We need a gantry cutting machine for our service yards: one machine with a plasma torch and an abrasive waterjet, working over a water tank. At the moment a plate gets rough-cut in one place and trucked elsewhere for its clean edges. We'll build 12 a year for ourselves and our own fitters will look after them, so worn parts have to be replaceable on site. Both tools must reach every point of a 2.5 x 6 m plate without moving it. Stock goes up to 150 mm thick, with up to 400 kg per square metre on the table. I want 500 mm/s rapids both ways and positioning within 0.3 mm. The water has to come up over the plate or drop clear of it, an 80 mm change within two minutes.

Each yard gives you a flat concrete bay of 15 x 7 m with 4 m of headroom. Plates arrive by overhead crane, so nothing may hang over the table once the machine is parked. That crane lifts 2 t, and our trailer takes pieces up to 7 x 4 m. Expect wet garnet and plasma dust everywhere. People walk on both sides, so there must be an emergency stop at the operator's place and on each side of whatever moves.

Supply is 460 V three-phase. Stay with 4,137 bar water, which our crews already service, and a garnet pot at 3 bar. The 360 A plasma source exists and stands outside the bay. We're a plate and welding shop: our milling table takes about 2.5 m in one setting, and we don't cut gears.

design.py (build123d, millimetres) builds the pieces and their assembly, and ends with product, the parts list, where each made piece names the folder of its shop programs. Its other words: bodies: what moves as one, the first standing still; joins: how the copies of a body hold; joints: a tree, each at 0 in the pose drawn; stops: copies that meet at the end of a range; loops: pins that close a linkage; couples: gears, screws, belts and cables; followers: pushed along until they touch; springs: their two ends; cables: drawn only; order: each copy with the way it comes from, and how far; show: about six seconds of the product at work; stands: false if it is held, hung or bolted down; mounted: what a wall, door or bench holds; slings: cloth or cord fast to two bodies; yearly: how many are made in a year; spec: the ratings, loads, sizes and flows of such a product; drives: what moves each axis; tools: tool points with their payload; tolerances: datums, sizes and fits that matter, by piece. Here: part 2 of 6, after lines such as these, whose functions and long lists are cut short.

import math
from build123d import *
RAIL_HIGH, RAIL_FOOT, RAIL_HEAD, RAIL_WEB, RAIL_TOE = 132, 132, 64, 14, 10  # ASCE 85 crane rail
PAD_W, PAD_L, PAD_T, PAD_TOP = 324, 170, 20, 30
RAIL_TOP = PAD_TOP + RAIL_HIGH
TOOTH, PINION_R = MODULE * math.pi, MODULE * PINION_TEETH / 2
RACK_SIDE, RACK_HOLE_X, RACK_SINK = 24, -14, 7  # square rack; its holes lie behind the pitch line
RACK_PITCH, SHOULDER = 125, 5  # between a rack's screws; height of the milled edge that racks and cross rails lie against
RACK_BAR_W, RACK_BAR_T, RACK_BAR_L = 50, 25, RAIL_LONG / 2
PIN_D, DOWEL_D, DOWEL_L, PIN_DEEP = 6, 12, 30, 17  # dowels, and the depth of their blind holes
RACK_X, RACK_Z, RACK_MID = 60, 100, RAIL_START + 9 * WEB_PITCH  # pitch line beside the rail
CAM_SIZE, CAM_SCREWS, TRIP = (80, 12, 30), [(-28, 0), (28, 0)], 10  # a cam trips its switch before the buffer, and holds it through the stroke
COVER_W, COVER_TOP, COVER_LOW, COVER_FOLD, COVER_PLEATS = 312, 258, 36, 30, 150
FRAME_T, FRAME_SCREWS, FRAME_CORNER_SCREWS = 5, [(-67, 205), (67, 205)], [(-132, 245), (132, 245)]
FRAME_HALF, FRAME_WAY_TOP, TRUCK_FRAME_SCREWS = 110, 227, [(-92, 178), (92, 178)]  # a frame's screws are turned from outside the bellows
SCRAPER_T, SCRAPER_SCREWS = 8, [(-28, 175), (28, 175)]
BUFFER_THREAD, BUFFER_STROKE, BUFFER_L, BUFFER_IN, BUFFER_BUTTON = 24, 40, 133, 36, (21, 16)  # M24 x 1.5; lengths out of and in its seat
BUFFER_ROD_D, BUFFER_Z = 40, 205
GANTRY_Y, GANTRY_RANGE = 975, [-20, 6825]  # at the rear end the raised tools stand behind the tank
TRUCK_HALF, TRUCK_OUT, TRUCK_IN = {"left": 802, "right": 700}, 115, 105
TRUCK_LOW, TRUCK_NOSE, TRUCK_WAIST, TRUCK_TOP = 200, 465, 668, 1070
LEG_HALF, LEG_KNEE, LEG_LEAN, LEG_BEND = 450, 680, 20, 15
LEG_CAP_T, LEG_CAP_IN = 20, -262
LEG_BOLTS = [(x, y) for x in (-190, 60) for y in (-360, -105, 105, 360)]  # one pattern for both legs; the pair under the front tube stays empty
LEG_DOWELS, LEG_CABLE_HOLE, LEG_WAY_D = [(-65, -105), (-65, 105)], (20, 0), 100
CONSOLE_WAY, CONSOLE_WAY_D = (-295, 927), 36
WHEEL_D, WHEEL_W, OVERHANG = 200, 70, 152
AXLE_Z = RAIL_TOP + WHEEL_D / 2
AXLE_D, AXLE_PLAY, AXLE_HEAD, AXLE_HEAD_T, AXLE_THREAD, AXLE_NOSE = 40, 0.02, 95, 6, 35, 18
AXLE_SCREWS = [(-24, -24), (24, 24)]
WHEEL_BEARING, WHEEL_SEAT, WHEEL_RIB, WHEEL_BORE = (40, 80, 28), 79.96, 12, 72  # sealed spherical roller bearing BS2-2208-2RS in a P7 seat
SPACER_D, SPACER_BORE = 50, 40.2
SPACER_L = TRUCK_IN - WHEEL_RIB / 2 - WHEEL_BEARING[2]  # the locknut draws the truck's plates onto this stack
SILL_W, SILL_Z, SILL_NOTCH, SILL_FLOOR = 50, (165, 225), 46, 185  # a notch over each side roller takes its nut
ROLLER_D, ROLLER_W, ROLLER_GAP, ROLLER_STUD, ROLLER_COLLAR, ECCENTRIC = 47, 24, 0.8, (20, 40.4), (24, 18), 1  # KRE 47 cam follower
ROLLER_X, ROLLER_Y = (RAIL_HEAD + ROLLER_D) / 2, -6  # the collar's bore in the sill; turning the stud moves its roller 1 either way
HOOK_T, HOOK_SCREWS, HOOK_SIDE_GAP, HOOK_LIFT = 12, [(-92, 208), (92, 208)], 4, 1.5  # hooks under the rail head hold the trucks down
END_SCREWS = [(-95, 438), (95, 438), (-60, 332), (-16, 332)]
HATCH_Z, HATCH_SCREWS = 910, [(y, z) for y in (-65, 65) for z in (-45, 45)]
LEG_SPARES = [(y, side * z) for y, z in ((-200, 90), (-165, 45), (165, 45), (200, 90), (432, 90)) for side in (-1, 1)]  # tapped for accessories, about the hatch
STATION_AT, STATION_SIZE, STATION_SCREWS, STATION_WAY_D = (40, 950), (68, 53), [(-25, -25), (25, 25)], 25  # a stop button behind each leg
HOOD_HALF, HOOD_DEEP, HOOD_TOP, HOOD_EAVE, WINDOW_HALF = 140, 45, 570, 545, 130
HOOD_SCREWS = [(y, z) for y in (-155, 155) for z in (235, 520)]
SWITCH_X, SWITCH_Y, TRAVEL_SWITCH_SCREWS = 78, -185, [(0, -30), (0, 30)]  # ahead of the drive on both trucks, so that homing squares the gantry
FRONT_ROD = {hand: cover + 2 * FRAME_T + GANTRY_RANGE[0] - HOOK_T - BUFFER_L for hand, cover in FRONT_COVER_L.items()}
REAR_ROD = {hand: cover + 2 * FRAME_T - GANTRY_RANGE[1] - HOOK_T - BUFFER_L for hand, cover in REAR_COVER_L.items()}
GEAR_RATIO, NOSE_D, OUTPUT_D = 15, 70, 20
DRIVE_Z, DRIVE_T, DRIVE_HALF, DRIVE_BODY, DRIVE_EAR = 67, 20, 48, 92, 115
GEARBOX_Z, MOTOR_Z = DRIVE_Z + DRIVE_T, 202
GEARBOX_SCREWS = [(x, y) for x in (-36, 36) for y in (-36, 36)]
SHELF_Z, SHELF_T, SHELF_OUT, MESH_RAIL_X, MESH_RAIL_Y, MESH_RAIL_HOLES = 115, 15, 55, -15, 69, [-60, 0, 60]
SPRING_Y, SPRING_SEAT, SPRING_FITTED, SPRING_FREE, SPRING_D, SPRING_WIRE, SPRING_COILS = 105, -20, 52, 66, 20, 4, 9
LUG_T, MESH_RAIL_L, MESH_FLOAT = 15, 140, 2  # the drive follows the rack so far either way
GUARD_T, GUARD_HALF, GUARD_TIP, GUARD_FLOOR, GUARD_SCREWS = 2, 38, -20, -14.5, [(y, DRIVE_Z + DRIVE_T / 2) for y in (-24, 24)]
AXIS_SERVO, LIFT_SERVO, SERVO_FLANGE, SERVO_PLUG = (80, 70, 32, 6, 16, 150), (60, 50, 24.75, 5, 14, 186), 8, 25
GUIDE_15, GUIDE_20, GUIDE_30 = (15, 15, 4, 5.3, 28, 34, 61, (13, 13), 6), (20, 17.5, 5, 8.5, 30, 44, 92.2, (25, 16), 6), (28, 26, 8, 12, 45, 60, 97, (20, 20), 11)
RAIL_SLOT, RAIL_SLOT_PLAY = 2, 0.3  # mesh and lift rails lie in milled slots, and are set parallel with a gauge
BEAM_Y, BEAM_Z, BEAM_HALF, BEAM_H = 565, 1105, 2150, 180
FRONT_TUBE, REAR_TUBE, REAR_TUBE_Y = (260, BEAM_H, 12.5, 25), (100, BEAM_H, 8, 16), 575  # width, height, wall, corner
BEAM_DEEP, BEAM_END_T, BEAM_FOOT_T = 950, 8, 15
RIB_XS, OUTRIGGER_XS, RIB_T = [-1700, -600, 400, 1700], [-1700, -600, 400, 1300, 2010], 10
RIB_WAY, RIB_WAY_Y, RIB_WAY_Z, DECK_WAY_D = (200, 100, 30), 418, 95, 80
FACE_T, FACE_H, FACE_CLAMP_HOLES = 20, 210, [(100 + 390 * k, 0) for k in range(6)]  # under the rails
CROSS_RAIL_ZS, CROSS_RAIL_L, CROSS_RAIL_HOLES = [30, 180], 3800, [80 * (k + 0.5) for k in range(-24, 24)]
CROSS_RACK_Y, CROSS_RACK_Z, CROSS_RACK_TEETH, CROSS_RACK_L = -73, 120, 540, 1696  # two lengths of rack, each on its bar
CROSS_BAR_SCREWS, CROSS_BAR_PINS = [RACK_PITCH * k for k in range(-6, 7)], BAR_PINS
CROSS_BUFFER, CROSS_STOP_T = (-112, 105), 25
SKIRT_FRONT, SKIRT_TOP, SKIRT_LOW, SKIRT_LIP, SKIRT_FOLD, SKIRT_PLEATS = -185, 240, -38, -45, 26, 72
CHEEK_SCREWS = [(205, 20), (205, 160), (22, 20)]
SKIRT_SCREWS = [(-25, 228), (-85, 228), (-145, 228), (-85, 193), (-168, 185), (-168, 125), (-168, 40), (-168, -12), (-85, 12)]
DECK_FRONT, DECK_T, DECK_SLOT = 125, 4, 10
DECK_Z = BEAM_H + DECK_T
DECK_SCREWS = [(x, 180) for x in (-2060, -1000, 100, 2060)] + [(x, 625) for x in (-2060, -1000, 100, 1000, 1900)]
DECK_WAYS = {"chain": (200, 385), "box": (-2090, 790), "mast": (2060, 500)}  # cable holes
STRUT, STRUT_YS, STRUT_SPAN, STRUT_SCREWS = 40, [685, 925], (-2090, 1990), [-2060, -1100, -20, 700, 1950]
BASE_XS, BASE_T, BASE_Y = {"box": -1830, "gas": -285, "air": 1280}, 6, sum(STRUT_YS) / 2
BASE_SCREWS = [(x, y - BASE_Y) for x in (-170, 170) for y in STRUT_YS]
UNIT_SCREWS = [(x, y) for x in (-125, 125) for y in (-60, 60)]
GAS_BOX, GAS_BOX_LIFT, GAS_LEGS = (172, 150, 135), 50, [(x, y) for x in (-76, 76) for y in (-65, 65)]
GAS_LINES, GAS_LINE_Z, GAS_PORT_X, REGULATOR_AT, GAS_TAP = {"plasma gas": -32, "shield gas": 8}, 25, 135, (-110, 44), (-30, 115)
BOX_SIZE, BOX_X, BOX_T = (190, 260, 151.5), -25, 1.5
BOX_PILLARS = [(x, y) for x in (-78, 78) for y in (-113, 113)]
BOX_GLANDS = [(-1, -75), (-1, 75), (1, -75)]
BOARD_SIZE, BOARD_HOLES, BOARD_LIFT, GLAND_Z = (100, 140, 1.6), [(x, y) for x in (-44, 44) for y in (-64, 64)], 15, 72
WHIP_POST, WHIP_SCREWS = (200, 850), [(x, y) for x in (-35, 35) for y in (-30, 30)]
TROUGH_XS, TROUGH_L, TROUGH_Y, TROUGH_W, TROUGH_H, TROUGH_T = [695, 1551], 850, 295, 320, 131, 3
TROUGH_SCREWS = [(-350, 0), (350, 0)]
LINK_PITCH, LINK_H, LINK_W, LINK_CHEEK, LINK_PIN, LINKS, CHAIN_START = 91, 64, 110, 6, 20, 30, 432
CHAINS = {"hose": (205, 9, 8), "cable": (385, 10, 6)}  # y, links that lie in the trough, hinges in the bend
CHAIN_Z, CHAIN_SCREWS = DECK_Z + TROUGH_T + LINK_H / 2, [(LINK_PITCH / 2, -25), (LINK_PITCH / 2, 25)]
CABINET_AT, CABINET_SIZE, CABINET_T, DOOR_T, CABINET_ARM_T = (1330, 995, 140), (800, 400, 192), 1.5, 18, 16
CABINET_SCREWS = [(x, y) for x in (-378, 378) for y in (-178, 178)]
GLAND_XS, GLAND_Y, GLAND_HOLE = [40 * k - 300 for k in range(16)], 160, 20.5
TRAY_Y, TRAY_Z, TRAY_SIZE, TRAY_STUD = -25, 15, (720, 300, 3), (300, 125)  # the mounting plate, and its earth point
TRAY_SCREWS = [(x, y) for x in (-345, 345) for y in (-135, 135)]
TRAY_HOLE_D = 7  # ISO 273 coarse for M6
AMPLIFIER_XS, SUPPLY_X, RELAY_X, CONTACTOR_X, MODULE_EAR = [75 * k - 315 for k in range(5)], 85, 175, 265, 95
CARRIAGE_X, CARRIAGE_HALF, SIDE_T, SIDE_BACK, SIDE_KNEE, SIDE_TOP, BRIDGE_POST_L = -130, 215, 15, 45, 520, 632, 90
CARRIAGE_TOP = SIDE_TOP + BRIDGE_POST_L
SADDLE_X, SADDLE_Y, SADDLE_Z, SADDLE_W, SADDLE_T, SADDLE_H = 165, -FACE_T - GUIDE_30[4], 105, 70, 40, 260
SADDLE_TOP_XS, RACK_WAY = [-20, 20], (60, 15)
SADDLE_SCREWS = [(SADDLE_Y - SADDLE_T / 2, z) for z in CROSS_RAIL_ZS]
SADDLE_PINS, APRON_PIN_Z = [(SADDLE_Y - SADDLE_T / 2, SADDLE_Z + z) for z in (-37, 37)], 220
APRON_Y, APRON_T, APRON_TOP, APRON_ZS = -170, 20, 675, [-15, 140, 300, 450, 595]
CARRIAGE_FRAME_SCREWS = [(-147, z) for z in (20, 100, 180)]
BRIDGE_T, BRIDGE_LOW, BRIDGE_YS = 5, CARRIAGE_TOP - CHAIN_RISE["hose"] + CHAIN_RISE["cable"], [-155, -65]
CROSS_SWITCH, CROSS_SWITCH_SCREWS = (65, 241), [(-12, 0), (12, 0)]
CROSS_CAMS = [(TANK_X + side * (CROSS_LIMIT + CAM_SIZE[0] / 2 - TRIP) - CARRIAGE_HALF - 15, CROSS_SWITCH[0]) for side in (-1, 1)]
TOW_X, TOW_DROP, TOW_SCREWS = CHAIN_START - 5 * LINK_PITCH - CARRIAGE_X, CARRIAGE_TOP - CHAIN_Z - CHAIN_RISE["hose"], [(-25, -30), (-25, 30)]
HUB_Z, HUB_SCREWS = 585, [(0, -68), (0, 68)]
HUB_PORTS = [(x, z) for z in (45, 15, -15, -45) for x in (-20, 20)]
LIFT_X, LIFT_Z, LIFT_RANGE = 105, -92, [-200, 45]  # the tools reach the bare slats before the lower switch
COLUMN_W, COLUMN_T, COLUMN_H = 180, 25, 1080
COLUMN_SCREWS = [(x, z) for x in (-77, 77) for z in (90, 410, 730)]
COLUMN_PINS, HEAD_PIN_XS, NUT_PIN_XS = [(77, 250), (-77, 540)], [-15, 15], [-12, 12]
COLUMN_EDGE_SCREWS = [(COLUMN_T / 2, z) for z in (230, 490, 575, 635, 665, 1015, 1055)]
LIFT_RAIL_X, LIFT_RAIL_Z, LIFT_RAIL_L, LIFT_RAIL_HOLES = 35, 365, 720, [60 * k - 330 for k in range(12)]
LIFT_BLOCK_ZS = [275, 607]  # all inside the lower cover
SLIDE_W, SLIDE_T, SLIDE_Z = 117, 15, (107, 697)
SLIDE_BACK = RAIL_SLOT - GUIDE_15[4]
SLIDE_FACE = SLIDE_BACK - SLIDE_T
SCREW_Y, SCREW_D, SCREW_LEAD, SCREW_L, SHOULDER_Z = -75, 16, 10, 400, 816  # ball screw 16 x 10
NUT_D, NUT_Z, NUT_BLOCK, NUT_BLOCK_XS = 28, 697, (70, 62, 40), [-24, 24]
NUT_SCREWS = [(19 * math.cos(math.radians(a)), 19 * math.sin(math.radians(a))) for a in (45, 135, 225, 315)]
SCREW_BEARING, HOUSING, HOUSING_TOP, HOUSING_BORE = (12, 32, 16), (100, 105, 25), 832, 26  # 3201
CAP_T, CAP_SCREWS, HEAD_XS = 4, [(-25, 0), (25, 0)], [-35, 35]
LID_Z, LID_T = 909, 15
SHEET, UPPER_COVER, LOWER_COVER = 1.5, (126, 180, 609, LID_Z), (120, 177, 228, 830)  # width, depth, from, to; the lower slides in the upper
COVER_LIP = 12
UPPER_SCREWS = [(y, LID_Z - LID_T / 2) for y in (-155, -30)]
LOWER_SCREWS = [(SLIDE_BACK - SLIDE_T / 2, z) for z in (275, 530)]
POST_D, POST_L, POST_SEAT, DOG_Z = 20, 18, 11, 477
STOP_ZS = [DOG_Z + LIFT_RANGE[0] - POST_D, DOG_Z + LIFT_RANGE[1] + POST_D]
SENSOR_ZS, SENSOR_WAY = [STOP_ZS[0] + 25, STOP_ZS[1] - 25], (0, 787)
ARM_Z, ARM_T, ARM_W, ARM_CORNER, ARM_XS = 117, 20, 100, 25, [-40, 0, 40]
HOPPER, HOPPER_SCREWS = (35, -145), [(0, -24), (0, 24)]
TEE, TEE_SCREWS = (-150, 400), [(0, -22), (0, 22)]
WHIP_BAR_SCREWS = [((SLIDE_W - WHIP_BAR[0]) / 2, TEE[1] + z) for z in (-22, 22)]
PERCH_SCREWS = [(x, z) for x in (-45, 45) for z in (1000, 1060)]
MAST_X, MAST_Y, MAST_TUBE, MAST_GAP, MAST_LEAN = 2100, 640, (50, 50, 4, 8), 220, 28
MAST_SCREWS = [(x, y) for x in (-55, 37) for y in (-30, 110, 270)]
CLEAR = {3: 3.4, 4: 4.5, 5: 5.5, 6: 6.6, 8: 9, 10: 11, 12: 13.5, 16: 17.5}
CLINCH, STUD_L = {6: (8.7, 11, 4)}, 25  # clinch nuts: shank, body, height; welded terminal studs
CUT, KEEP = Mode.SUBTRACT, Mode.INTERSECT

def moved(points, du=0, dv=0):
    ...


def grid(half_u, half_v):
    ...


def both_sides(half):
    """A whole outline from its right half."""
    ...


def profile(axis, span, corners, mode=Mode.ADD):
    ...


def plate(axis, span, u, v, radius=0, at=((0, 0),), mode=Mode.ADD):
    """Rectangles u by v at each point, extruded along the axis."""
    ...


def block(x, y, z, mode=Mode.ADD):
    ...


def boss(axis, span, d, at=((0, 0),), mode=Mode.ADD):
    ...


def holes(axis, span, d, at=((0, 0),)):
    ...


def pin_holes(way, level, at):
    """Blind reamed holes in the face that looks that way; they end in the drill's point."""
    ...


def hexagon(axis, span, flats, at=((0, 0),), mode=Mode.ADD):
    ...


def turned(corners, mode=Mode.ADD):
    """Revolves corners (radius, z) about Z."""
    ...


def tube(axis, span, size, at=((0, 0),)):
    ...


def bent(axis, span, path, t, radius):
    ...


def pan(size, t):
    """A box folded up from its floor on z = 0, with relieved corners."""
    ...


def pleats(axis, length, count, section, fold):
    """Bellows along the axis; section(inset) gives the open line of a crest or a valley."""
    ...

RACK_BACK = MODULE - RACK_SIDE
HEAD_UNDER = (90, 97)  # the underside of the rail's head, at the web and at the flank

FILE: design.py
def make_rail_bellows_frame():
    rod = BUFFER_ROD_D / 2 + 2
    with BuildPart() as p:  # lifts off over the buffer rod
        profile("Y", (0, FRAME_T), both_sides([(rod, FRAME_WAY_TOP, 8), (rod, RAIL_TOP + 3), (40, RAIL_TOP + 3), (40, 130), (FRAME_HALF, 130), (FRAME_HALF, COVER_LOW),
                                               (COVER_W / 2, COVER_LOW), (COVER_W / 2, COVER_TOP)]))
        holes("Y", (0, FRAME_T), 6, FRAME_SCREWS)
        holes("Y", (0, FRAME_T), 5, FRAME_CORNER_SCREWS)
    return p.part


def make_truck_bellows_frame():
    with BuildPart() as p:  # lifts off over hook and scraper
        profile("Y", (0, FRAME_T), both_sides([(FRAME_HALF, FRAME_WAY_TOP), (FRAME_HALF, COVER_LOW), (COVER_W / 2, COVER_LOW), (COVER_W / 2, COVER_TOP)]))
        for x, z in TRUCK_FRAME_SCREWS:
            plate("Y", (0, FRAME_T), (math.copysign(abs(x) - 12, x), math.copysign(FRAME_HALF, x)), 24, at=[(0, z)])
        holes("Y", (0, FRAME_T), 8, TRUCK_FRAME_SCREWS)
    return p.part


def buffer_rod(long):
    boss("Z", (0, long), BUFFER_ROD_D)  # keeps the truck off the folded bellows
    holes("Z", (0, 30), 12)
    holes("Z", (long - BUFFER_IN - 8, long), BUFFER_THREAD)


def make_left_buffer_rod():
    with BuildPart() as p:
        buffer_rod(REAR_ROD["left"])
    return p.part


def make_right_buffer_rod():
    with BuildPart() as p:
        buffer_rod(REAR_ROD["right"])
    return p.part


def make_left_front_buffer_rod():
    with BuildPart() as p:
        buffer_rod(FRONT_ROD["left"])
    return p.part


def make_right_front_buffer_rod():
    with BuildPart() as p:
        buffer_rod(FRONT_ROD["right"])
    return p.part


def make_rail_bellows(length):
    with BuildPart() as p:
        pleats("Y", length, COVER_PLEATS, lambda inset: both_sides([(COVER_W / 2 - inset, COVER_LOW), (COVER_W / 2 - inset, COVER_TOP - inset)]), COVER_FOLD)
    return p.part


# Trucks
LEAN = math.radians(LEG_LEAN)
TRUCK_T = TRUCK_OUT - TRUCK_IN
SLOPES = {hand: (half - LEG_HALF, TRUCK_WAIST - TRUCK_NOSE) for hand, half in TRUCK_HALF.items()}
PINION_X = RACK_X + PINION_R
ROOF_RUN, ROOF_DROP = HOOD_DEEP - 10, HOOD_TOP - HOOD_EAVE


def truck_outline(hand):
    return both_sides([(TRUCK_HALF[hand], TRUCK_LOW), (TRUCK_HALF[hand], TRUCK_NOSE), (LEG_HALF, TRUCK_WAIST), (LEG_HALF, TRUCK_TOP)])


def truck_axles(hand):
    return both_sides([(TRUCK_HALF[hand] - OVERHANG, AXLE_Z)])


def outer_plate(hand):
    t = (-TRUCK_T, 0)
    profile("X", t, truck_outline(hand))
    plate("X", t, 2 * WINDOW_HALF, (0, HOOD_EAVE - 10), 20, mode=CUT)
    plate("X", t, 100, 60, 10, [(0, HATCH_Z)], CUT)
    holes("X", t, AXLE_D, truck_axles(hand))
    holes("X", t, 8, [spot for axle in truck_axles(hand) for spot in moved(AXLE_SCREWS, *axle)])
    holes("X", t, 6, HOOD_SCREWS + moved(HATCH_SCREWS, 0, HATCH_Z))


def inner_plate(hand):
    x, rise = TRUCK_T / 2, TRUCK_TOP - LEG_KNEE - TRUCK_T / 2 * math.sin(LEAN)
    bent("Y", 2 * TRUCK_HALF[hand], [(x, TRUCK_LOW), (x, LEG_KNEE), (x - rise * math.tan(LEAN), LEG_KNEE + rise)], TRUCK_T, LEG_BEND)
    profile("X", 400, truck_outline(hand), KEEP)
    holes("X", (0, TRUCK_T), AXLE_D, truck_axles(hand))


def slope_plate(hand):
    block(2 * TRUCK_IN, (0, math.hypot(*SLOPES[hand])), (-8, 0))


def make_left_outer_plate():
    with BuildPart() as p:
        outer_plate("left")
        holes("X", (-TRUCK_T, 0), 6, moved(LEG_SPARES, 0, HATCH_Z))
    return p.part


def make_right_outer_plate():
    with BuildPart() as p:
        outer_plate("right")
        holes("X", (-TRUCK_T, 0), CONSOLE_WAY_D, [CONSOLE_WAY])
    return p.part


def make_left_inner_plate():
    with BuildPart() as p:
        inner_plate("left")
    return p.part


def make_right_inner_plate():
    with BuildPart() as p:
        inner_plate("right")
    return p.part


def make_left_slope_plate():
    with BuildPart() as p:
        slope_plate("left")
    return p.part


def make_right_slope_plate():
    with BuildPart() as p:
        slope_plate("right")
    return p.part


def leg_end():
    knee = LEG_KNEE + TRUCK_T / 2 * math.tan(LEAN / 2)
    profile("Y", 8, [(TRUCK_IN, TRUCK_WAIST), (TRUCK_IN, TRUCK_TOP), (-TRUCK_IN - (TRUCK_TOP - knee) * math.tan(LEAN), TRUCK_TOP), (-TRUCK_IN, knee, LEG_BEND + TRUCK_T), (-TRUCK_IN, TRUCK_WAIST)])


def make_leg_end_plate():
    with BuildPart() as p:
        leg_end()
    return p.part


def make_leg_rear_plate():
    with BuildPart() as p:
        leg_end()
        holes("Y", 8, STATION_WAY_D, [STATION_AT])
        holes("Y", 8, 4, moved(both_sides(STATION_SCREWS), *STATION_AT))
    return p.part


def make_truck_end_plate():
    t = (-8, 0)
    with BuildPart() as p:  # with windows to the wheel and to the side rollers' nuts
        block(2 * TRUCK_IN, t, (SILL_Z[1], TRUCK_NOSE - 8))
        for span in ((240, 315), (350, 420)):
            plate("Y", t, 160, span, 15, mode=CUT)
        holes("Y", t, 6, END_SCREWS)
    return p.part


def make_truck_sill():
    with BuildPart() as p:
        block(2 * TRUCK_IN, SILL_W, SILL_Z)
        plate("Y", SILL_W, SILL_NOTCH, (SILL_FLOOR, SILL_Z[1]), at=both_sides([(ROLLER_X, 0)]), mode=CUT)
        holes("Z", SILL_Z, ROLLER_COLLAR[0], both_sides([(ROLLER_X, ROLLER_Y)]))
        holes("Y", SILL_W, CLEAR[8], TRUCK_FRAME_SCREWS)
        holes("Y", (SILL_W / 2 - 24, SILL_W / 2), 10, HOOK_SCREWS)
    return p.part


def make_rail_hook():
    """Reaches under the inner side of the rail's head, carries the scraper and meets the buffer."""
    t, (low, top), neck = (0, HOOK_T), SILL_Z, 193
    flank, tip = RAIL_HEAD / 2 + HOOK_SIDE_GAP, 18
    lip = lambda x: PAD_TOP + HEAD_UNDER[0] - HOOK_LIFT + (HEAD_UNDER[1] - HEAD_UNDER[0]) * (2 * x - RAIL_WEB) / (RAIL_HEAD - RAIL_WEB)
    with BuildPart() as p:
        profile("Y", t, [(TRUCK_IN, top), (-TRUCK_IN, top), (-TRUCK_IN, neck), (-70, neck, 6), (-70, 96, 12), (-tip, 96, 4), (-tip, lip(tip)), (-flank, lip(flank), 2), (-flank, low, 2),
                         (70, low), (70, neck, 6), (TRUCK_IN, neck)])
        holes("Y", t, CLEAR[10], HOOK_SCREWS)
        holes("Y", t, 6, SCRAPER_SCREWS)
    return p.part


def make_leg_cap():
    with BuildPart() as p:
        block((LEG_CAP_IN, TRUCK_OUT), 2 * LEG_HALF, LEG_CAP_T)
        holes("Z", LEG_CAP_T, 16, LEG_BOLTS)
        holes("Z", LEG_CAP_T, DOWEL_D, LEG_DOWELS)
        holes("Z", LEG_CAP_T, LEG_WAY_D, [LEG_CABLE_HOLE])
    return p.part


def make_truck_end_cover():
    with BuildPart() as p:
        block(2 * TRUCK_OUT, (0, 3), (COVER_TOP + 1, TRUCK_NOSE))
        holes("Y", (0, 3), CLEAR[6], END_SCREWS)
    return p.part


def make_leg_hatch():
    with BuildPart() as p:
        plate("X", (0, 3), 154, 114, 5)
        holes("X", (0, 3), CLEAR[6], HATCH_SCREWS)
    return p.part


def make_drive_hood():
    side, front = HOOD_HALF - 1, HOOD_DEEP - 1
    with BuildPart() as p:
        bent("Z", (TRUCK_LOW, HOOD_TOP), [(1, -side - 28), (1, -side), (front, -side), (front, side), (1, side), (1, side + 28)], 2, 2)
        profile("Y", 400, [(5, HOOD_TOP), (5 + ROOF_RUN, HOOD_EAVE), (HOOD_DEEP, HOOD_EAVE), (HOOD_DEEP, HOOD_TOP)], CUT)
        holes("X", (0, 2), CLEAR[6], HOOD_SCREWS)
    return p.part


def make_hood_roof():
    with BuildPart() as p:
        block((-5, math.hypot(ROOF_RUN, ROOF_DROP)), 2 * HOOD_HALF, (0, 2))
    return p.part


def make_wheel():
    r, w, seat = WHEEL_D / 2, WHEEL_W / 2, WHEEL_SEAT / 2
    half = [(r, w - 2), (r - 2, w), (seat + 1, w), (seat, w - 1), (seat, WHEEL_RIB / 2, 0.5), (WHEEL_BORE / 2, WHEEL_RIB / 2)]
    with BuildPart() as p:
        turned(half + [(u, -z, *corner) for u, z, *corner in reversed(half)])
    return p.part


def make_axle():
    r, end, thread = (AXLE_D - AXLE_PLAY) / 2, 2 * TRUCK_OUT - 1, AXLE_THREAD / 2
    with BuildPart() as p:
        turned([(0, -AXLE_HEAD_T), (AXLE_HEAD / 2 - 1, -AXLE_HEAD_T), (AXLE_HEAD / 2, 1 - AXLE_HEAD_T), (AXLE_HEAD / 2, 0), (r, 0), (r, end - 1), (r - 1, end),
                (thread - 1.2, end), (thread - 1.2, end + 3), (thread, end + 3), (thread, end + AXLE_NOSE - 1), (thread - 1, end + AXLE_NOSE), (0, end + AXLE_NOSE)])
        holes("Z", (-AXLE_HEAD_T, 0), CLEAR[8], AXLE_SCREWS)
    return p.part


def make_wheel_spacer():
    with BuildPart() as p:
        boss("Z", (0, SPACER_L), SPACER_D)
        chamfer(p.edges().filter_by(GeomType.CIRCLE), 0.5)
        holes("Z", (0, SPACER_L), SPACER_BORE)
    return p.part


def make_bearing_spacer():
    with BuildPart() as p:
        boss("Z", (0, WHEEL_RIB), SPACER_D)
        chamfer(p.edges().filter_by(GeomType.CIRCLE), 0.5)
        holes("Z", (0, WHEEL_RIB), SPACER_BORE)
    return p.part


def make_roller_stud():
    (d, long), (collar, high), low = ROLLER_STUD, ROLLER_COLLAR, -ROLLER_GAP - ROLLER_W
    with BuildPart() as p:
        turned([(0, long), (d / 2, long), (d / 2, 0), (18, 0), (18, 0.1 - ROLLER_GAP), (12, 0.1 - ROLLER_GAP), (12, low - 0.1), (18, low - 0.1), (18, low - ROLLER_GAP), (0, low - ROLLER_GAP)])
        boss("Z", (0, high), collar - 0.04, [(0, -ECCENTRIC)])
        hexagon("Z", (low - ROLLER_GAP, low + 6), 10, mode=CUT)
    return p.part


def make_rail_scraper():
    t = (0, SCRAPER_T)
    with BuildPart() as p:
        plate("Y", t, 96, (RAIL_TOP - 22, RAIL_TOP + 22), 3)
        block(RAIL_HEAD + 2 * MESH_FLOAT + 0.6, t, (0, RAIL_TOP + 0.3), CUT)
        holes("Y", t, CLEAR[6], SCRAPER_SCREWS)
    return p.part


def make_travel_switch():
    with BuildPart() as p:
        plate("Z", (-6, 0), 36, 76, 4)
        plate("Z", (-90, -6), 36, 40, 4)
        boss("Z", (-131, -90), 30)
        holes("Z", (-6, 0), CLEAR[5], TRAVEL_SWITCH_SCREWS)
    return p.part


def make_stop_station():
    side, high = STATION_SIZE
    with BuildPart() as p:  # its gland reaches into the leg
        plate("Z", (0, high), side, side, 6)
        boss("Z", (high, high + 14), 30)
        boss("Z", (-22, 0), STATION_WAY_D - 3)
        holes("Z", (0, high), CLEAR[4], STATION_SCREWS)
        holes("Z", (4, high), 9, STATION_SCREWS)
    return p.part


# Rack drive
MESH_RAIL_SCREWS = [(MESH_RAIL_X + x, side * MESH_RAIL_Y) for side in (-1, 1) for x in MESH_RAIL_HOLES]
MESH_BLOCK_SCREWS = [spot for side in (-1, 1) for spot in moved(grid(*GUIDE_20[7]), 0, side * MESH_RAIL_Y)]


def shelf_cuts():
    t = (SHELF_Z, SHELF_Z + SHELF_T)
    plate("Z", t, (-53, 100), 104, 8, mode=CUT)
    plate("X", 400, GUIDE_20[0] + RAIL_SLOT_PLAY, (SHELF_Z, SHELF_Z + RAIL_SLOT), at=both_sides([(MESH_RAIL_Y, 0)]), mode=CUT)
    holes("Z", t, 5, MESH_RAIL_SCREWS)


def make_truck_shelf():
    t, wall = (SHELF_Z, SHELF_Z + SHELF_T), TRUCK_IN - PINION_X
    with BuildPart() as p:
        block((-TRUCK_IN - PINION_X, wall), 470, t)
        block((wall, SHELF_OUT), 2 * WINDOW_HALF - 1, t)
        shelf_cuts()
        for side in (-1, 1):
            holes("Z", t, 5, moved(TRAVEL_SWITCH_SCREWS, SWITCH_X - PINION_X, side * SWITCH_Y))
    return p.part


def make_spring_lug():
    with BuildPart() as p:
        block((0, LUG_T), 20, (DRIVE_Z - 3, SHELF_Z))
        holes("X", (0, LUG_T), CLEAR[8], [(0, DRIVE_Z + DRIVE_T / 2)])
    return p.part


def make_mesh_spring():
    with BuildPart() as p:
        boss("Z", (0, SPRING_FITTED), SPRING_D)
        holes("Z", (0, SPRING_FITTED), SPRING_D - 2 * SPRING_WIRE)
    return p.part


def make_drive_plate():
    t = (0, DRIVE_T)
    half = [(DRIVE_HALF, DRIVE_BODY), (SPRING_SEAT, DRIVE_BODY, 2), (SPRING_SEAT, DRIVE_EAR), (-DRIVE_HALF, DRIVE_EAR)]
    with BuildPart() as p:
        profile("Z", t, half + [(x, -y, *r) for x, y, *r in reversed(half)])
        turned([(0, 0), (NOSE_D / 2, 0), (NOSE_D / 2, DRIVE_T - 0.4), (NOSE_D / 2 + 0.4, DRIVE_T), (0, DRIVE_T)], CUT)
        holes("Z", t, CLEAR[6], GEARBOX_SCREWS)
        holes("Z", t, CLEAR[5], MESH_BLOCK_SCREWS)
        holes("X", (SPRING_SEAT - 21, SPRING_SEAT), 8, [(-SPRING_Y, DRIVE_T / 2), (SPRING_Y, DRIVE_T / 2)])
        holes("X", (DRIVE_HALF - 14, DRIVE_HALF), 5, moved(GUARD_SCREWS, 0, -DRIVE_Z))
    return p.part


def make_pinion_guard():
    """Closes round the pinion to within 3 of the rack's teeth."""
    back = DRIVE_HALF + GUARD_T / 2
    with BuildPart() as p:
        bent("Y", 2 * GUARD_HALF - 10, [(back, GEARBOX_Z), (back, GUARD_FLOOR), (GUARD_TIP, GUARD_FLOOR)], GUARD_T, GUARD_T)
        bent("Z", (GUARD_FLOOR + 5.5, DRIVE_Z - 9), [(GUARD_TIP, -GUARD_HALF), (back, -GUARD_HALF), (back, GUARD_HALF), (GUARD_TIP, GUARD_HALF)], GUARD_T, GUARD_T)
        block((GUARD_TIP, 16), 32, 40, CUT)
        holes("X", (DRIVE_HALF, DRIVE_HALF + GUARD_T), CLEAR[5], GUARD_SCREWS)
    return p.part


# Beam
LEG_Y = GANTRY_Y - BEAM_Y
FACE_LAND = CROSS_RAIL_ZS[1] - CROSS_RAIL_ZS[0] - GUIDE_30[0]
CROSS_RACK_ROW = CROSS_RACK_Y - RACK_HOLE_X
CROSS_CAM_SCREWS = [spot for cam in CROSS_CAMS for spot in moved(CAM_SCREWS, *cam)]
MAST_FOOT_SCREWS = moved(MAST_SCREWS, MAST_X, MAST_Y)


def beam_tube(size, y):
    """A tube of the beam with its front on y = 0, tapped for what lies on it."""
    wide, high, wall, _ = size
    mine = lambda spots: [(u, v - y) for u, v in spots if y < v < y + wide]
    tube("X", 2 * BEAM_HALF, size, [(wide / 2, high / 2)])
    holes("Z", (high - wall, high), 6, mine(DECK_SCREWS + CHAIN_END_SCREWS + CROSS_CAM_SCREWS))
    if mine(MAST_FOOT_SCREWS):
        holes("Z", (high - wall, high), 8, mine(MAST_FOOT_SCREWS))


def make_front_tube():
    with BuildPart() as p:
        beam_tube(FRONT_TUBE, 0)
    return p.part


def make_rear_tube():
    with BuildPart() as p:
        beam_tube(REAR_TUBE, REAR_TUBE_Y)
    return p.part


def make_beam_rib():
    with BuildPart() as p:
        block(RIB_T, (FRONT_TUBE[0], REAR_TUBE_Y), (0, BEAM_H))
        plate("X", RIB_T, *RIB_WAY, [(RIB_WAY_Y, RIB_WAY_Z)], CUT)
    return p.part


def make_outrigger():
    root = REAR_TUBE_Y + REAR_TUBE[0]
    with BuildPart() as p:
        profile("X", RIB_T, [(root, 90), (BEAM_DEEP - 10, BEAM_H - 30), (BEAM_DEEP - 10, BEAM_H), (root, BEAM_H)])
    return p.part


def make_beam_end_plate():
    with BuildPart() as p:
        block(BEAM_END_T, (0, BEAM_DEEP), (0, DECK_Z))
        profile("X", BEAM_END_T, [(870, 0), (870, 102, 6), (700, 102, 6), (700, 20, 6), (815, 20), (815, 0)], CUT)
        holes("X", BEAM_END_T, 6, CHEEK_SCREWS)
    return p.part


def make_beam_foot():
    with BuildPart() as p:
        block((LEG_CAP_IN, TRUCK_OUT), 2 * LEG_Y, BEAM_FOOT_T)
        holes("Z", BEAM_FOOT_T, CLEAR[16], LEG_BOLTS)
        holes("Z", BEAM_FOOT_T, DOWEL_D, LEG_DOWELS)
        holes("Z", BEAM_FOOT_T, LEG_WAY_D, [LEG_CABLE_HOLE])
    return p.part


def make_face_bar():
    with BuildPart() as p:  # seats and shoulders are milled on the welded beam, in two lengths that the table takes
        block((0, BEAM_HALF), (-FACE_T, 0), FACE_H)
        block((0, BEAM_HALF), (-FACE_T - SHOULDER, 0), FACE_LAND)
        holes("Y", (-FACE_T, 0), 8, [(x, z - FACE_H / 2) for z in CROSS_RAIL_ZS for x in CROSS_RAIL_HOLES if x > 0])
        holes("Y", (-FACE_T - SHOULDER, 0), CLEAR[6], FACE_CLAMP_HOLES)
    return p.part


def make_cross_rack_bar():
    front = -FACE_T - RACK_BAR_W
    with BuildPart() as p:
        block(CROSS_RACK_L, (front, -FACE_T - SHOULDER), (-RACK_BAR_T, SHOULDER))
        block(CROSS_RACK_L, (front, CROSS_RACK_Y - RACK_BACK), (0, SHOULDER), CUT)
        holes("Z", (-RACK_BAR_T, 0), 6, [(x, CROSS_RACK_ROW) for x in CROSS_BAR_SCREWS])
        holes("Z", (-RACK_BAR_T, 0), PIN_D, [(x, CROSS_RACK_ROW) for x in CROSS_BAR_PINS])
    return p.part


def make_cross_stop():
    with BuildPart() as p:
        block(CROSS_STOP_T, (CROSS_BUFFER[0] - 28, -FACE_T - SHOULDER), 60)
        holes("X", CROSS_STOP_T, BUFFER_THREAD, [(CROSS_BUFFER[0], 0)])
    return p.part


def make_mast_pad():
    with BuildPart() as p:
        block((OUTRIGGER_XS[-1] + RIB_T / 2 - MAST_X, BEAM_HALF - MAST_X), (60, 295), (-15, 0))
        holes("Z", (-15, 0), 8, [spot for spot in MAST_SCREWS if spot[1] > 0])
    return p.part


def skirt_line(inset):
    return [(0, SKIRT_TOP - inset), (SKIRT_FRONT + inset, SKIRT_TOP - inset), (SKIRT_FRONT + inset, SKIRT_LOW + inset), (SKIRT_LIP, SKIRT_LOW + inset)]


def make_beam_cheek():
    with BuildPart() as p:
        profile("X", FRAME_T, skirt_line(0) + [(0, 0), (225, 0), (225, BEAM_H), (0, BEAM_H)])
        holes("X", FRAME_T, CLEAR[6], CHEEK_SCREWS)
        holes("X", FRAME_T, CLEAR[5], SKIRT_SCREWS)
    return p.part


def make_beam_bellows_frame():
    with BuildPart() as p:
        profile("X", FRAME_T, skirt_line(0) + skirt_line(SKIRT_FOLD + 2)[::-1])
        for span in ((SKIRT_LOW, 24), (181, SKIRT_TOP)):
            plate("X", FRAME_T, (-97, -73), span)
        holes("X", FRAME_T, 5, SKIRT_SCREWS)
    return p.part


def make_carriage_bellows_frame():
    with BuildPart() as p:
        profile("X", FRAME_T, skirt_line(0) + [(SKIRT_LIP, -10), (-136, -10), (-136, FACE_H + 5), (0, FACE_H + 5)])
        holes("X", FRAME_T, CLEAR[5], CARRIAGE_FRAME_SCREWS)
    return p.part


def make_beam_bellows(length):
    with BuildPart() as p:
        pleats("X", length, SKIRT_PLEATS, skirt_line, SKIRT_FOLD)
    return p.part


def make_deck():
    t, back = (0, DECK_T), BEAM_DEEP + DECK_T / 2
    with BuildPart() as p:
        bent("X", 2 * BEAM_HALF - 2, [(DECK_FRONT, DECK_T / 2), (back, DECK_T / 2), (back, -50)], DECK_T, DECK_T)
        plate("Z", t, DECK_SLOT, CLEAR[6], 3, DECK_SCREWS, CUT)
        holes("Z", t, CLEAR[8], MAST_FOOT_SCREWS)
        holes("Z", t, DECK_WAY_D, list(DECK_WAYS.values()))
        holes("Z", t, CLEAR[6], CHAIN_END_SCREWS[:2])
        holes("Z", t, CLINCH[6][0], DECK_NUTS)
    return p.part


CHAIN_END_SCREWS = [spot for y, _, _ in CHAINS.values() for spot in moved(CHAIN_SCREWS, CHAIN_START - LINK_PITCH, y)]
DECK_NUTS = [*[(x, y) for x in STRUT_SCREWS for y in STRUT_YS], *[spot for x in TROUGH_XS for spot in moved(TROUGH_SCREWS, x, TROUGH_Y)],
             *CHAIN_END_SCREWS[2:], *moved(WHIP_SCREWS, *WHIP_POST)]


def make_cable_entry():
    wide, high, corner = RIB_WAY
    with BuildPart() as p:  # keeps the cables off the rib's edge
        plate("X", RIB_T, wide, high, corner)
        for side in (-1, 1):
            plate("X", (side * RIB_T / 2, side * (RIB_T / 2 + 2)), wide + 6, high + 6, corner + 3)
        plate("X", 2 * RIB_T, wide - 26, 24, 10, mode=CUT)
    return p.part


def make_deck_strut():
    with BuildPart() as p:
        block(STRUT_SPAN, STRUT, (0, STRUT))
        holes("Z", (0, STRUT), CLEAR[6], [(x, 0) for x in STRUT_SCREWS])
        holes("Z", (STRUT - 16, STRUT), 6, [(middle + x, 0) for middle in BASE_XS.values() for x, y in BASE_SCREWS if y > 0])
    return p.part


def make_unit_base():
    t = (-BASE_T, 0)
    with BuildPart() as p:
        plate("Z", t, 380, 280, 8)
        holes("Z", t, CLEAR[6], BASE_SCREWS)
        holes("Z", t, 6, UNIT_SCREWS)
        holes("Z", t, 4, moved(BOX_PILLARS, BOX_X))
        holes("Z", t, 3, moved(BOARD_HOLES, BOX_X))
    return p.part


def make_interface_box():
    with BuildPart() as p:
        pan(BOX_SIZE, BOX_T)
        holes("Z", (0, BOX_T), CLEAR[4], BOX_PILLARS)
        for side, y in BOX_GLANDS:
            holes("X", (0, side * BOX_SIZE[0]), GLAND_HOLE, [(-y, BOX_SIZE[2] - GLAND_Z)])
    return p.part


def make_interface_board():
    with BuildPart() as p:
        block(BOARD_SIZE[0], BOARD_SIZE[1], (0, BOARD_SIZE[2]))
        holes("Z", (0, BOARD_SIZE[2]), 3.2, BOARD_HOLES)
    return p.part


def make_gas_box():
    wide, deep, high = GAS_BOX
    with BuildPart() as p:
        plate("Z", (0, 3), 280, deep, 6)
        boss("Z", (3, GAS_BOX_LIFT), 8, GAS_LEGS)
        plate("Z", (GAS_BOX_LIFT, GAS_BOX_LIFT + high), wide, deep, 4)
        for z in range(70, 170, 29):  # louvres
            profile("X", (-55, 12), [(-deep / 2, z), (-deep / 2 - 6, z), (-deep / 2, z + 12)])
        holes("Z", (0, 3), CLEAR[6], UNIT_SCREWS)
    return p.part


def make_gas_union():
    with BuildPart() as p:
        boss("X", (-GAS_PORT_X, -GAS_BOX[0] / 2), 14, [GAS_TAP])
        hexagon("X", (8 - GAS_PORT_X, 32 - GAS_PORT_X), 20, [GAS_TAP])
    return p.part

def make_gas_regulators():
    (y, z), lines = REGULATOR_AT, [(at, GAS_LINE_Z) for at in GAS_LINES.values()]
    with BuildPart() as p:
        block((-45, 45), (-50, 26), (3, 40))  # manifold, under the box
        boss("X", 2 * GAS_PORT_X, 14, lines)
        for side in (-1, 1):
            hexagon("X", (side * (GAS_PORT_X - 35), side * (GAS_PORT_X - 5)), 22, lines)
        block((0, 42), (y - 18, -50), (6, 30))
        boss("X", (-55, 0), 16, [(y, 16)])
        boss("X", (-72, GAS_PORT_X), 14, [REGULATOR_AT])
        hexagon("X", (-68, -20), 22, [REGULATOR_AT])
        hexagon("X", (GAS_PORT_X - 35, GAS_PORT_X - 5), 22, [REGULATOR_AT])
        for x, d in ((21, 34), (73, 28)):  # regulators with their knobs
            boss("Z", (18, z + 22), d, [(x, y)])
            boss("Z", (z + 22, z + 44), d - 12, [(x, y)])
        boss("Y", (y - 24, y), 8, [(73, 28)])
        boss("Y", (y - 38, y - 24), 34, [(73, 28)])  # gauge
    return p.part


def make_air_receiver():
    with BuildPart() as p:
        boss("X", 700, 200, [(0, 160)])
        fillet(p.edges().filter_by(GeomType.CIRCLE), 70)
        plate("Z", (-BASE_T, 0), 380, 280, 6)
        plate("Z", (0, 100), 6, 130, at=[(-95, 0), (95, 0)])
        holes("Z", (-BASE_T, 0), CLEAR[6], BASE_SCREWS)
    return p.part


def make_whip_foot():
    with BuildPart() as p:
        plate("Z", (0, 8), 100, 90, 6)
        holes("Z", (0, 8), CLEAR[6], WHIP_SCREWS)
    return p.part


def make_whip_post():
    with BuildPart() as p:
        block(30, 30, (0, 150))
        holes("Z", (128, 150), 10)
    return p.part


def make_whip_elbow():
    with BuildPart() as p:
        plate("Z", (0, 40), 38, 38, 3)
        boss("Z", (-15, 0), 10)
        hexagon("Z", (40, 58), 20)
    return p.part


def make_cabinet_arm():
    root, (_, back, middle), half = REAR_TUBE_Y + REAR_TUBE[0], CABINET_AT, CABINET_SIZE[1] / 2 - 5
    with BuildPart() as p:
        profile("X", CABINET_ARM_T, [(root, 30), (back - 110, 30, 20), (back - 32, middle - half), (back, middle - half), (back, middle + half), (back - 32, middle + half), (back - 32, 120, 8), (root, 120)])
        holes("Y", (back - 20, back), 8, [(0, middle + y) for x, y in CABINET_SCREWS if x > 0])
    return p.part


def make_drive_cabinet():
    wide, high, deep = CABINET_SIZE
    posts, seat = moved(TRAY_SCREWS, 0, TRAY_Y), TRAY_Z - TRAY_SIZE[2]
    with BuildPart() as p:
        plate("Z", (0, deep), wide, high, 3)
        block(wide - 2 * CABINET_T, high - 2 * CABINET_T, (CABINET_T, deep), CUT)
        boss("Z", (CABINET_T, seat), 14, posts)
        holes("Z", (CABINET_T, seat), 6, posts)
        holes("Z", (0, CABINET_T), CLEAR[8], CABINET_SCREWS)
        holes("Z", (0, CABINET_T), GLAND_HOLE, [(x, GLAND_Y) for x in GLAND_XS])
    return p.part


def make_cabinet_door():
    wide, high, _ = CABINET_SIZE
    with BuildPart() as p:  # shut on its foamed seal, with two hinges and two locks
        plate("Z", (0, DOOR_T), wide, high, 3)
        block(wide - 16, high - 16, (0, DOOR_T - CABINET_T), CUT)
        for side in (-1, 1):
            boss("Y", (side * 100, side * 160), 12, [(-wide / 2 - 4, DOOR_T / 2)])
            boss("Z", (DOOR_T, DOOR_T + 6), 28, [(wide / 2 - 45, side * 110)])
    return p.part


def make_drive_tray():
    t = (-TRAY_SIZE[2], 0)
    with BuildPart() as p:
        plate("Z", t, *TRAY_SIZE[:2], 6)
        holes("Z", t, TRAY_HOLE_D, TRAY_SCREWS)
        holes("Z", t, 4, [(x, side * MODULE_EAR) for x in [*AMPLIFIER_XS, SUPPLY_X, RELAY_X, CONTACTOR_X] for side in (-1, 1)])
    return p.part


def make_module(wide, high):
    """An amplifier, supply, relay or contactor on its mounting foot, with a plug at each end."""
    with BuildPart() as p:
        block(wide, 2 * MODULE_EAR + 16, (0, 3))
        block(wide, 160, (3, high))
        block(wide - 12, 176, (50, 72))
        holes("Z", (0, 3), CLEAR[4], [(0, -MODULE_EAR), (0, MODULE_EAR)])
    return p.part


def make_chain_trough():
    side = (TROUGH_W - TROUGH_T) / 2
    with BuildPart() as p:
        bent("X", TROUGH_L, both_sides([(side, TROUGH_H), (side, TROUGH_T / 2)]), TROUGH_T, TROUGH_T)
        fillet(p.edges().filter_by(Axis.Y).group_by(Axis.Z)[-1], 12)
        holes("Z", (0, TROUGH_T), CLEAR[6], TROUGH_SCREWS + moved(CHAIN_END_SCREWS, -TROUGH_XS[0], -TROUGH_Y))
    return p.part


def make_chain_link(fixed=False):
    """Bores on x = 0 in the outer cheeks, pins one pitch further on the inner cheeks. The fixed end is open at the top."""
    # The dogs that limit a link's swing, and the combs that the cables are tied to at both ends, are left off
    outer, r = LINK_W / 2, LINK_H / 2
    inner = outer - LINK_CHEEK - 0.2
    with BuildPart() as p:
        for side in (-1, 1):
            out, within = (side * outer, side * (outer - LINK_CHEEK)), (side * inner, side * (inner - LINK_CHEEK))
            boss("Y", out, LINK_H)
            block((0, LINK_PITCH - r - 2), out, LINK_H)
            boss("Y", within, LINK_H, [(LINK_PITCH, 0)])
            block((r + 2, LINK_PITCH), within, LINK_H)
            block((r + 2, LINK_PITCH - r - 2), (out[0], within[1]), LINK_H)
            boss("Y", (out[0], within[0]), LINK_PIN, [(LINK_PITCH, 0)])
            if side < 0 or not fixed:
                block((r + 4, LINK_PITCH - r - 4), LINK_W, (side * r, side * (r - 5)))
        holes("Y", LINK_W, LINK_PIN + 0.2)
        if fixed:
            holes("Z", LINK_H, CLEAR[6], CHAIN_SCREWS)
    return p.part


def make_chain_moving_end():
    with BuildPart() as p:
        boss("Y", LINK_W, LINK_H)
        block((-55, 0), LINK_W, (-LINK_H / 2, TOW_DROP))
        block(120, LINK_W - 2 * LINK_CHEEK, (-LINK_H, TOW_DROP - 10), CUT)
        holes("Y", LINK_W, LINK_PIN + 0.2)
        holes("Z", (TOW_DROP - 10, TOW_DROP), 5, TOW_SCREWS)
    return p.part


# Carriage
SADDLE_BLOCK_SCREWS = [spot for z in CROSS_RAIL_ZS for spot in moved(grid(*GUIDE_30[7]), 0, z - SADDLE_Z)]
APRON_SCREWS = [(side * (CARRIAGE_HALF - SIDE_T / 2), z) for side in (-1, 1) for z in APRON_ZS]
APRON_PINS = both_sides([(CARRIAGE_HALF - SIDE_T / 2, APRON_PIN_Z)])
BRIDGE_SCREWS = [(side * (CARRIAGE_HALF - SIDE_T / 2), y) for side in (-1, 1) for y in BRIDGE_YS]
SHELF_SCREWS = [(side * SADDLE_X + x, SADDLE_Y - SADDLE_T / 2) for side in (-1, 1) for x in SADDLE_TOP_XS]
CROSS_PINION_Y = CROSS_RACK_Y - PINION_R


def make_saddle():
    with BuildPart() as p:
        block(SADDLE_W, (-SADDLE_T, 0), SADDLE_H)
        block(SADDLE_W, (-RACK_WAY[1], 0), RACK_WAY[0], CUT)
        holes("Y", (-SADDLE_T, 0), CLEAR[8], SADDLE_BLOCK_SCREWS)
        holes("X", (SADDLE_W / 2 - 22, SADDLE_W / 2), 8, moved(SADDLE_SCREWS, -SADDLE_Y, -SADDLE_Z))
        pin_holes("+X", SADDLE_W / 2, moved(SADDLE_PINS, -SADDLE_Y, -SADDLE_Z))
        for side in (-1, 1):
            holes("Z", (side * SADDLE_H / 2, side * (SADDLE_H / 2 - 18)), 6, [(x, -SADDLE_T / 2) for x in SADDLE_TOP_XS])
    return p.part


def make_carriage_side():
    low, high, rack = SADDLE_Z - RACK_WAY[0] / 2, SADDLE_Z + RACK_WAY[0] / 2, SADDLE_Y - RACK_WAY[1]
    ear, ledge = CROSS_SWITCH[0] + 22, CROSS_SWITCH[1] + 20
    with BuildPart() as p:
        profile("X", SIDE_T, [(APRON_Y, SKIRT_LOW), (SKIRT_LIP, SKIRT_LOW), (SKIRT_LIP, -10), (SADDLE_Y, -10, 4), (SADDLE_Y, low), (rack, low), (rack, high), (SADDLE_Y, high),
                              (SADDLE_Y, FACE_H + 5, 4), (ear, FACE_H + 5), (ear, ledge), (SIDE_BACK, ledge, 8), (SIDE_BACK, SIDE_KNEE), (BRIDGE_YS[1] + 10, SIDE_TOP), (APRON_Y, SIDE_TOP)])
        holes("X", SIDE_T, CLEAR[8], SADDLE_SCREWS)
        holes("X", SIDE_T, PIN_D, SADDLE_PINS)
        pin_holes("-Y", APRON_Y, [(0, APRON_PIN_Z)])
        holes("X", SIDE_T, 5, CARRIAGE_FRAME_SCREWS)
        holes("X", SIDE_T, 4, moved(CROSS_SWITCH_SCREWS, *CROSS_SWITCH))
        holes("Y", (APRON_Y, APRON_Y + 20), 6, [(0, z) for z in APRON_ZS])
        holes("Z", (SIDE_TOP - 18, SIDE_TOP), 6, [(0, y) for y in BRIDGE_YS])
    return p.part


def make_carriage_shelf():
    t = (SHELF_Z, SHELF_Z + SHELF_T)
    with BuildPart() as p:
        block((-90, SHELF_OUT), 2 * (CARRIAGE_HALF - SIDE_T) - 1, t)
        shelf_cuts()
        holes("Z", t, CLEAR[6], [(CROSS_PINION_Y - y, x) for x, y in SHELF_SCREWS])
    return p.part


def make_carriage_apron():
    t = (-APRON_T, 0)
    with BuildPart() as p:
        block(2 * CARRIAGE_HALF, t, (SKIRT_LOW, APRON_TOP))
        plate("Y", t, 100, 220, 20, [(side * LIFT_X, z) for side in (-1, 1) for z in (160, 480)], CUT)
        holes("Y", t, CLEAR[6], APRON_SCREWS)
        holes("Y", t, PIN_D, APRON_PINS + [spot for side in (-1, 1) for spot in moved(COLUMN_PINS, side * LIFT_X, LIFT_Z)])
        holes("Y", t, 4, moved(HUB_SCREWS, 0, HUB_Z))
        holes("Y", t, 8, [spot for side in (-1, 1) for spot in moved(COLUMN_SCREWS, side * LIFT_X, LIFT_Z)])
    return p.part


def make_chain_bridge():
    high, low = BRIDGE_T / 2, BRIDGE_LOW - CARRIAGE_TOP + BRIDGE_T / 2
    with BuildPart() as p:
        bent("X", 2 * CARRIAGE_HALF, [(APRON_Y, high), (TROUGH_Y, high), (TROUGH_Y, low), (455, low)], BRIDGE_T, 8)
        holes("Z", 400, CLEAR[6], BRIDGE_SCREWS)
        holes("Z", 400, CLEAR[5], [spot for y, _, _ in CHAINS.values() for spot in moved(TOW_SCREWS, TOW_X, y)])
        plate("Z", 400, 320, (-110, 0), 25, mode=CUT)
    return p.part


def make_bridge_post():
    with BuildPart() as p:
        hexagon("Z", (0, BRIDGE_POST_L), 13)
        boss("Z", (-12, 0), 6)
        holes("Z", (BRIDGE_POST_L - 15, BRIDGE_POST_L), 6)
    return p.part


def make_sensor_hub():
    with BuildPart() as p:
        plate("Y", (0, 18), 62, 150, 6)
        boss("Y", (18, 26), 14, HUB_PORTS)
        holes("Y", (0, 18), CLEAR[4], HUB_SCREWS)
    return p.part


def make_cross_switch():
    with BuildPart() as p:
        plate("X", (-30, 0), 44, 50, 4)
        boss("Z", (25, 42), 14, [(-15, 0)])
        holes("X", (-30, 0), CLEAR[4], CROSS_SWITCH_SCREWS)
    return p.part


# Lifts
LIFT_RAIL_SCREWS = [(side * LIFT_RAIL_X, LIFT_RAIL_Z + z) for side in (-1, 1) for z in LIFT_RAIL_HOLES]
SLIDE_SCREWS = [spot for side in (-1, 1) for z in LIFT_BLOCK_ZS for spot in moved(grid(*GUIDE_15[7]), side * LIFT_RAIL_X, z)]
HOUSING_SCREWS, HOUSING_PINS = ([(x, HOUSING_TOP - HOUSING[2] / 2) for x in row] for row in (HEAD_XS, HEAD_PIN_XS))
LID_SCREWS, LID_PINS = ([(x, LID_Z - LID_T / 2) for x in row] for row in (HEAD_XS, HEAD_PIN_XS))
NUT_BLOCK_SCREWS, NUT_BLOCK_PINS = ([(x, NUT_Z - NUT_BLOCK[2] / 2) for x in row] for row in (NUT_BLOCK_XS, NUT_PIN_XS))
ARM_SCREWS = [(x, ARM_Z + ARM_T / 2) for x in ARM_XS]


def make_lift_column():
    t = (0, COLUMN_T)
    with BuildPart() as p:
        block(COLUMN_W, t, (0, COLUMN_H))
        plate("Z", (0, COLUMN_H), GUIDE_15[0] + RAIL_SLOT_PLAY, (0, RAIL_SLOT), at=both_sides([(LIFT_RAIL_X, 0)]), mode=CUT)
        holes("Y", t, CLEAR[8], COLUMN_SCREWS)
        holes("Y", t, PIN_D, COLUMN_PINS + HOUSING_PINS + LID_PINS)
        holes("Y", t, CLEAR[6], HOUSING_SCREWS + LID_SCREWS)
        holes("Y", t, 14, [SENSOR_WAY])
        holes("Y", (0, 17), 4, LIFT_RAIL_SCREWS + [(0, z) for z in SENSOR_ZS])
        holes("Y", t, 6, PERCH_SCREWS + [(0, z) for z in STOP_ZS])
        for side in (-1, 1):
            holes("X", (side * COLUMN_W / 2, side * (COLUMN_W / 2 - 14)), 4, COLUMN_EDGE_SCREWS)
    return p.part


def make_lift_slide():
    t = (SLIDE_FACE, SLIDE_BACK)
    with BuildPart() as p:
        block(SLIDE_W, t, SLIDE_Z)
        holes("Y", t, CLEAR[4], SLIDE_SCREWS)
        holes("Y", t, CLEAR[6], NUT_BLOCK_SCREWS + WHIP_BAR_SCREWS)
        holes("Y", t, CLEAR[8], ARM_SCREWS)
        holes("Y", t, PIN_D, NUT_BLOCK_PINS)
        holes("Y", t, 6, [(0, DOG_Z)])
        for side in (-1, 1):
            holes("X", (side * SLIDE_W / 2, side * (SLIDE_W / 2 - 14)), 4, LOWER_SCREWS)
    return p.part


def make_stop_post():
    with BuildPart() as p:
        boss("Z", (0, POST_L), POST_D)
        chamfer(p.edges().filter_by(GeomType.CIRCLE), 0.5)
        holes("Z", (0, POST_L), CLEAR[6])
        holes("Z", (POST_SEAT, POST_L), 11)
    return p.part


def make_lift_sensor():
    with BuildPart() as p:
        block(16, (-7, 0), 28)
        holes("Y", (-7, 0), CLEAR[4])
        holes("Y", (-7, -2.5), 8)
    return p.part


def make_nut_block():
    wide, deep, high = NUT_BLOCK
    back = SLIDE_FACE - SCREW_Y
    with BuildPart() as p:
        block(wide, (back - deep, back), (-high, 0))
        turned([(0, -high), (NUT_D / 2, -high), (NUT_D / 2, -0.4), (NUT_D / 2 + 0.4, 0), (0, 0)], CUT)
        holes("Z", (-14, 0), 5, NUT_SCREWS)
        holes("Y", (back - 16, back), 6, [(x, -high / 2) for x in NUT_BLOCK_XS])
        pin_holes("+Y", back, [(x, -high / 2) for x in NUT_PIN_XS])
    return p.part


def make_bearing_housing():
    wide, deep, high = HOUSING
    seat, depth = SCREW_BEARING[1] / 2, SCREW_BEARING[2]
    with BuildPart() as p:
        block(wide, (-SCREW_Y - deep, -SCREW_Y), (-high, 0))
        turned([(0, -high), (HOUSING_BORE / 2, -high), (HOUSING_BORE / 2, -depth), (seat, -depth), (seat, -0.4), (seat + 0.4, 0), (0, 0)], CUT)
        holes("Z", (-14, 0), 5, CAP_SCREWS)
        holes("Y", (-SCREW_Y - 20, -SCREW_Y), 6, [(x, -high / 2) for x in HEAD_XS])
        pin_holes("+Y", -SCREW_Y, [(x, -high / 2) for x in HEAD_PIN_XS])
    return p.part


def make_bearing_cap():
    with BuildPart() as p:
        plate("Z", (0, CAP_T), 66, 42, 8)
        holes("Z", (0, CAP_T), 27)
        holes("Z", (0, CAP_T), CLEAR[5], CAP_SCREWS)
    return p.part


def make_motor_plate():
    wide, t, pilot = UPPER_COVER[0] - 2 * SHEET, (-LID_T, 0), LIFT_SERVO[1] / 2
    front = SHEET + 0.5 - UPPER_COVER[1] - SCREW_Y
    with BuildPart() as p:
        profile("Z", t, both_sides([(wide / 2, front, 3), (wide / 2, -SCREW_Y)]))
        turned([(0, -LID_T), (pilot, -LID_T), (pilot, -0.4), (pilot + 0.4, 0), (0, 0)], CUT)
        holes("Z", t, 5, grid(LIFT_SERVO[2], LIFT_SERVO[2]) + moved(HOPPER_SCREWS, HOPPER[0], HOPPER[1] - SCREW_Y))
        holes("Y", (-SCREW_Y - 20, -SCREW_Y), 6, [(x, -LID_T / 2) for x in HEAD_XS])
        pin_holes("+Y", -SCREW_Y, [(x, -LID_T / 2) for x in HEAD_PIN_XS])
        for side in (-1, 1):
            holes("X", (side * wide / 2, side * (wide / 2 - 13)), 4, moved(UPPER_SCREWS, -SCREW_Y, -LID_Z))
    return p.part


def make_ball_screw():
    with BuildPart() as p:
        boss("Z", (-SCREW_L, 0), SCREW_D)
        boss("Z", (0, 28), SCREW_BEARING[0])
        boss("Z", (28, 51), 10)
        block((4, 6), 10, (32, 51), CUT)  # flat for the coupling
    return p.part


def make_ball_nut():
    with BuildPart() as p:
        boss("Z", (0, 10), 48)
        block(48, 40, (0, 10), KEEP)
        boss("Z", (-47, 0), NUT_D - 0.04)
        holes("Z", (-47, 10), SCREW_D + 0.1)
        holes("Z", (0, 10), CLEAR[5], NUT_SCREWS)
    return p.part


def make_coupling():
    with BuildPart() as p:
        boss("Z", (0, 42), 30)
        for z in (15, 19, 23):
            turned([(12, z), (15, z), (15, z + 2), (12, z + 2)], CUT)
        holes("Z", (0, 17), 10)
        block((4, 6), 8, (0, 17))
        holes("Z", (25, 42), LIFT_SERVO[4])
        block((0, LIFT_SERVO[4] / 2 + 2.3), 5, (25, 42), CUT)
    return p.part


def lift_cover(size, screws):
    """Left side and front, folded from one sheet. The right side is welded to its lip, and the seam is ground flush."""
    wide, deep, low, high = size
    x, y = (wide - SHEET) / 2, SHEET / 2 - deep
    bent("Z", (low, high), [(-x, -2), (-x, y), (x, y), (x, COVER_LIP - deep)], SHEET, SHEET)
    holes("X", (-wide, 0), CLEAR[4], screws)


def cover_side(size, screws):
    wide, deep, low, high = size
    block((wide / 2 - SHEET, wide / 2), (COVER_LIP - deep, -2), (low, high))
    holes("X", (0, wide), CLEAR[4], screws)


def make_upper_cover():
    with BuildPart() as p:
        lift_cover(UPPER_COVER, UPPER_SCREWS)
    return p.part


def make_upper_cover_side():
    with BuildPart() as p:
        cover_side(UPPER_COVER, UPPER_SCREWS)
    return p.part


def make_lower_cover():
    with BuildPart() as p:
        lift_cover(LOWER_COVER, LOWER_SCREWS)
    return p.part


def make_lower_cover_side():
    with BuildPart() as p:
        cover_side(LOWER_COVER, LOWER_SCREWS)
        holes("X", (0, LOWER_COVER[0]), CLEAR[5], moved(TEE_SCREWS, *TEE))
    return p.part


def make_cover_floor():
    x, front = LOWER_COVER[0] / 2 - SHEET, SHEET - LOWER_COVER[1]
    with BuildPart() as p:  # keeps splash off ball screw and guide blocks
        profile("Z", (0, SHEET), both_sides([(x, front, SHEET), (x, SLIDE_FACE - 1)]))
    return p.part
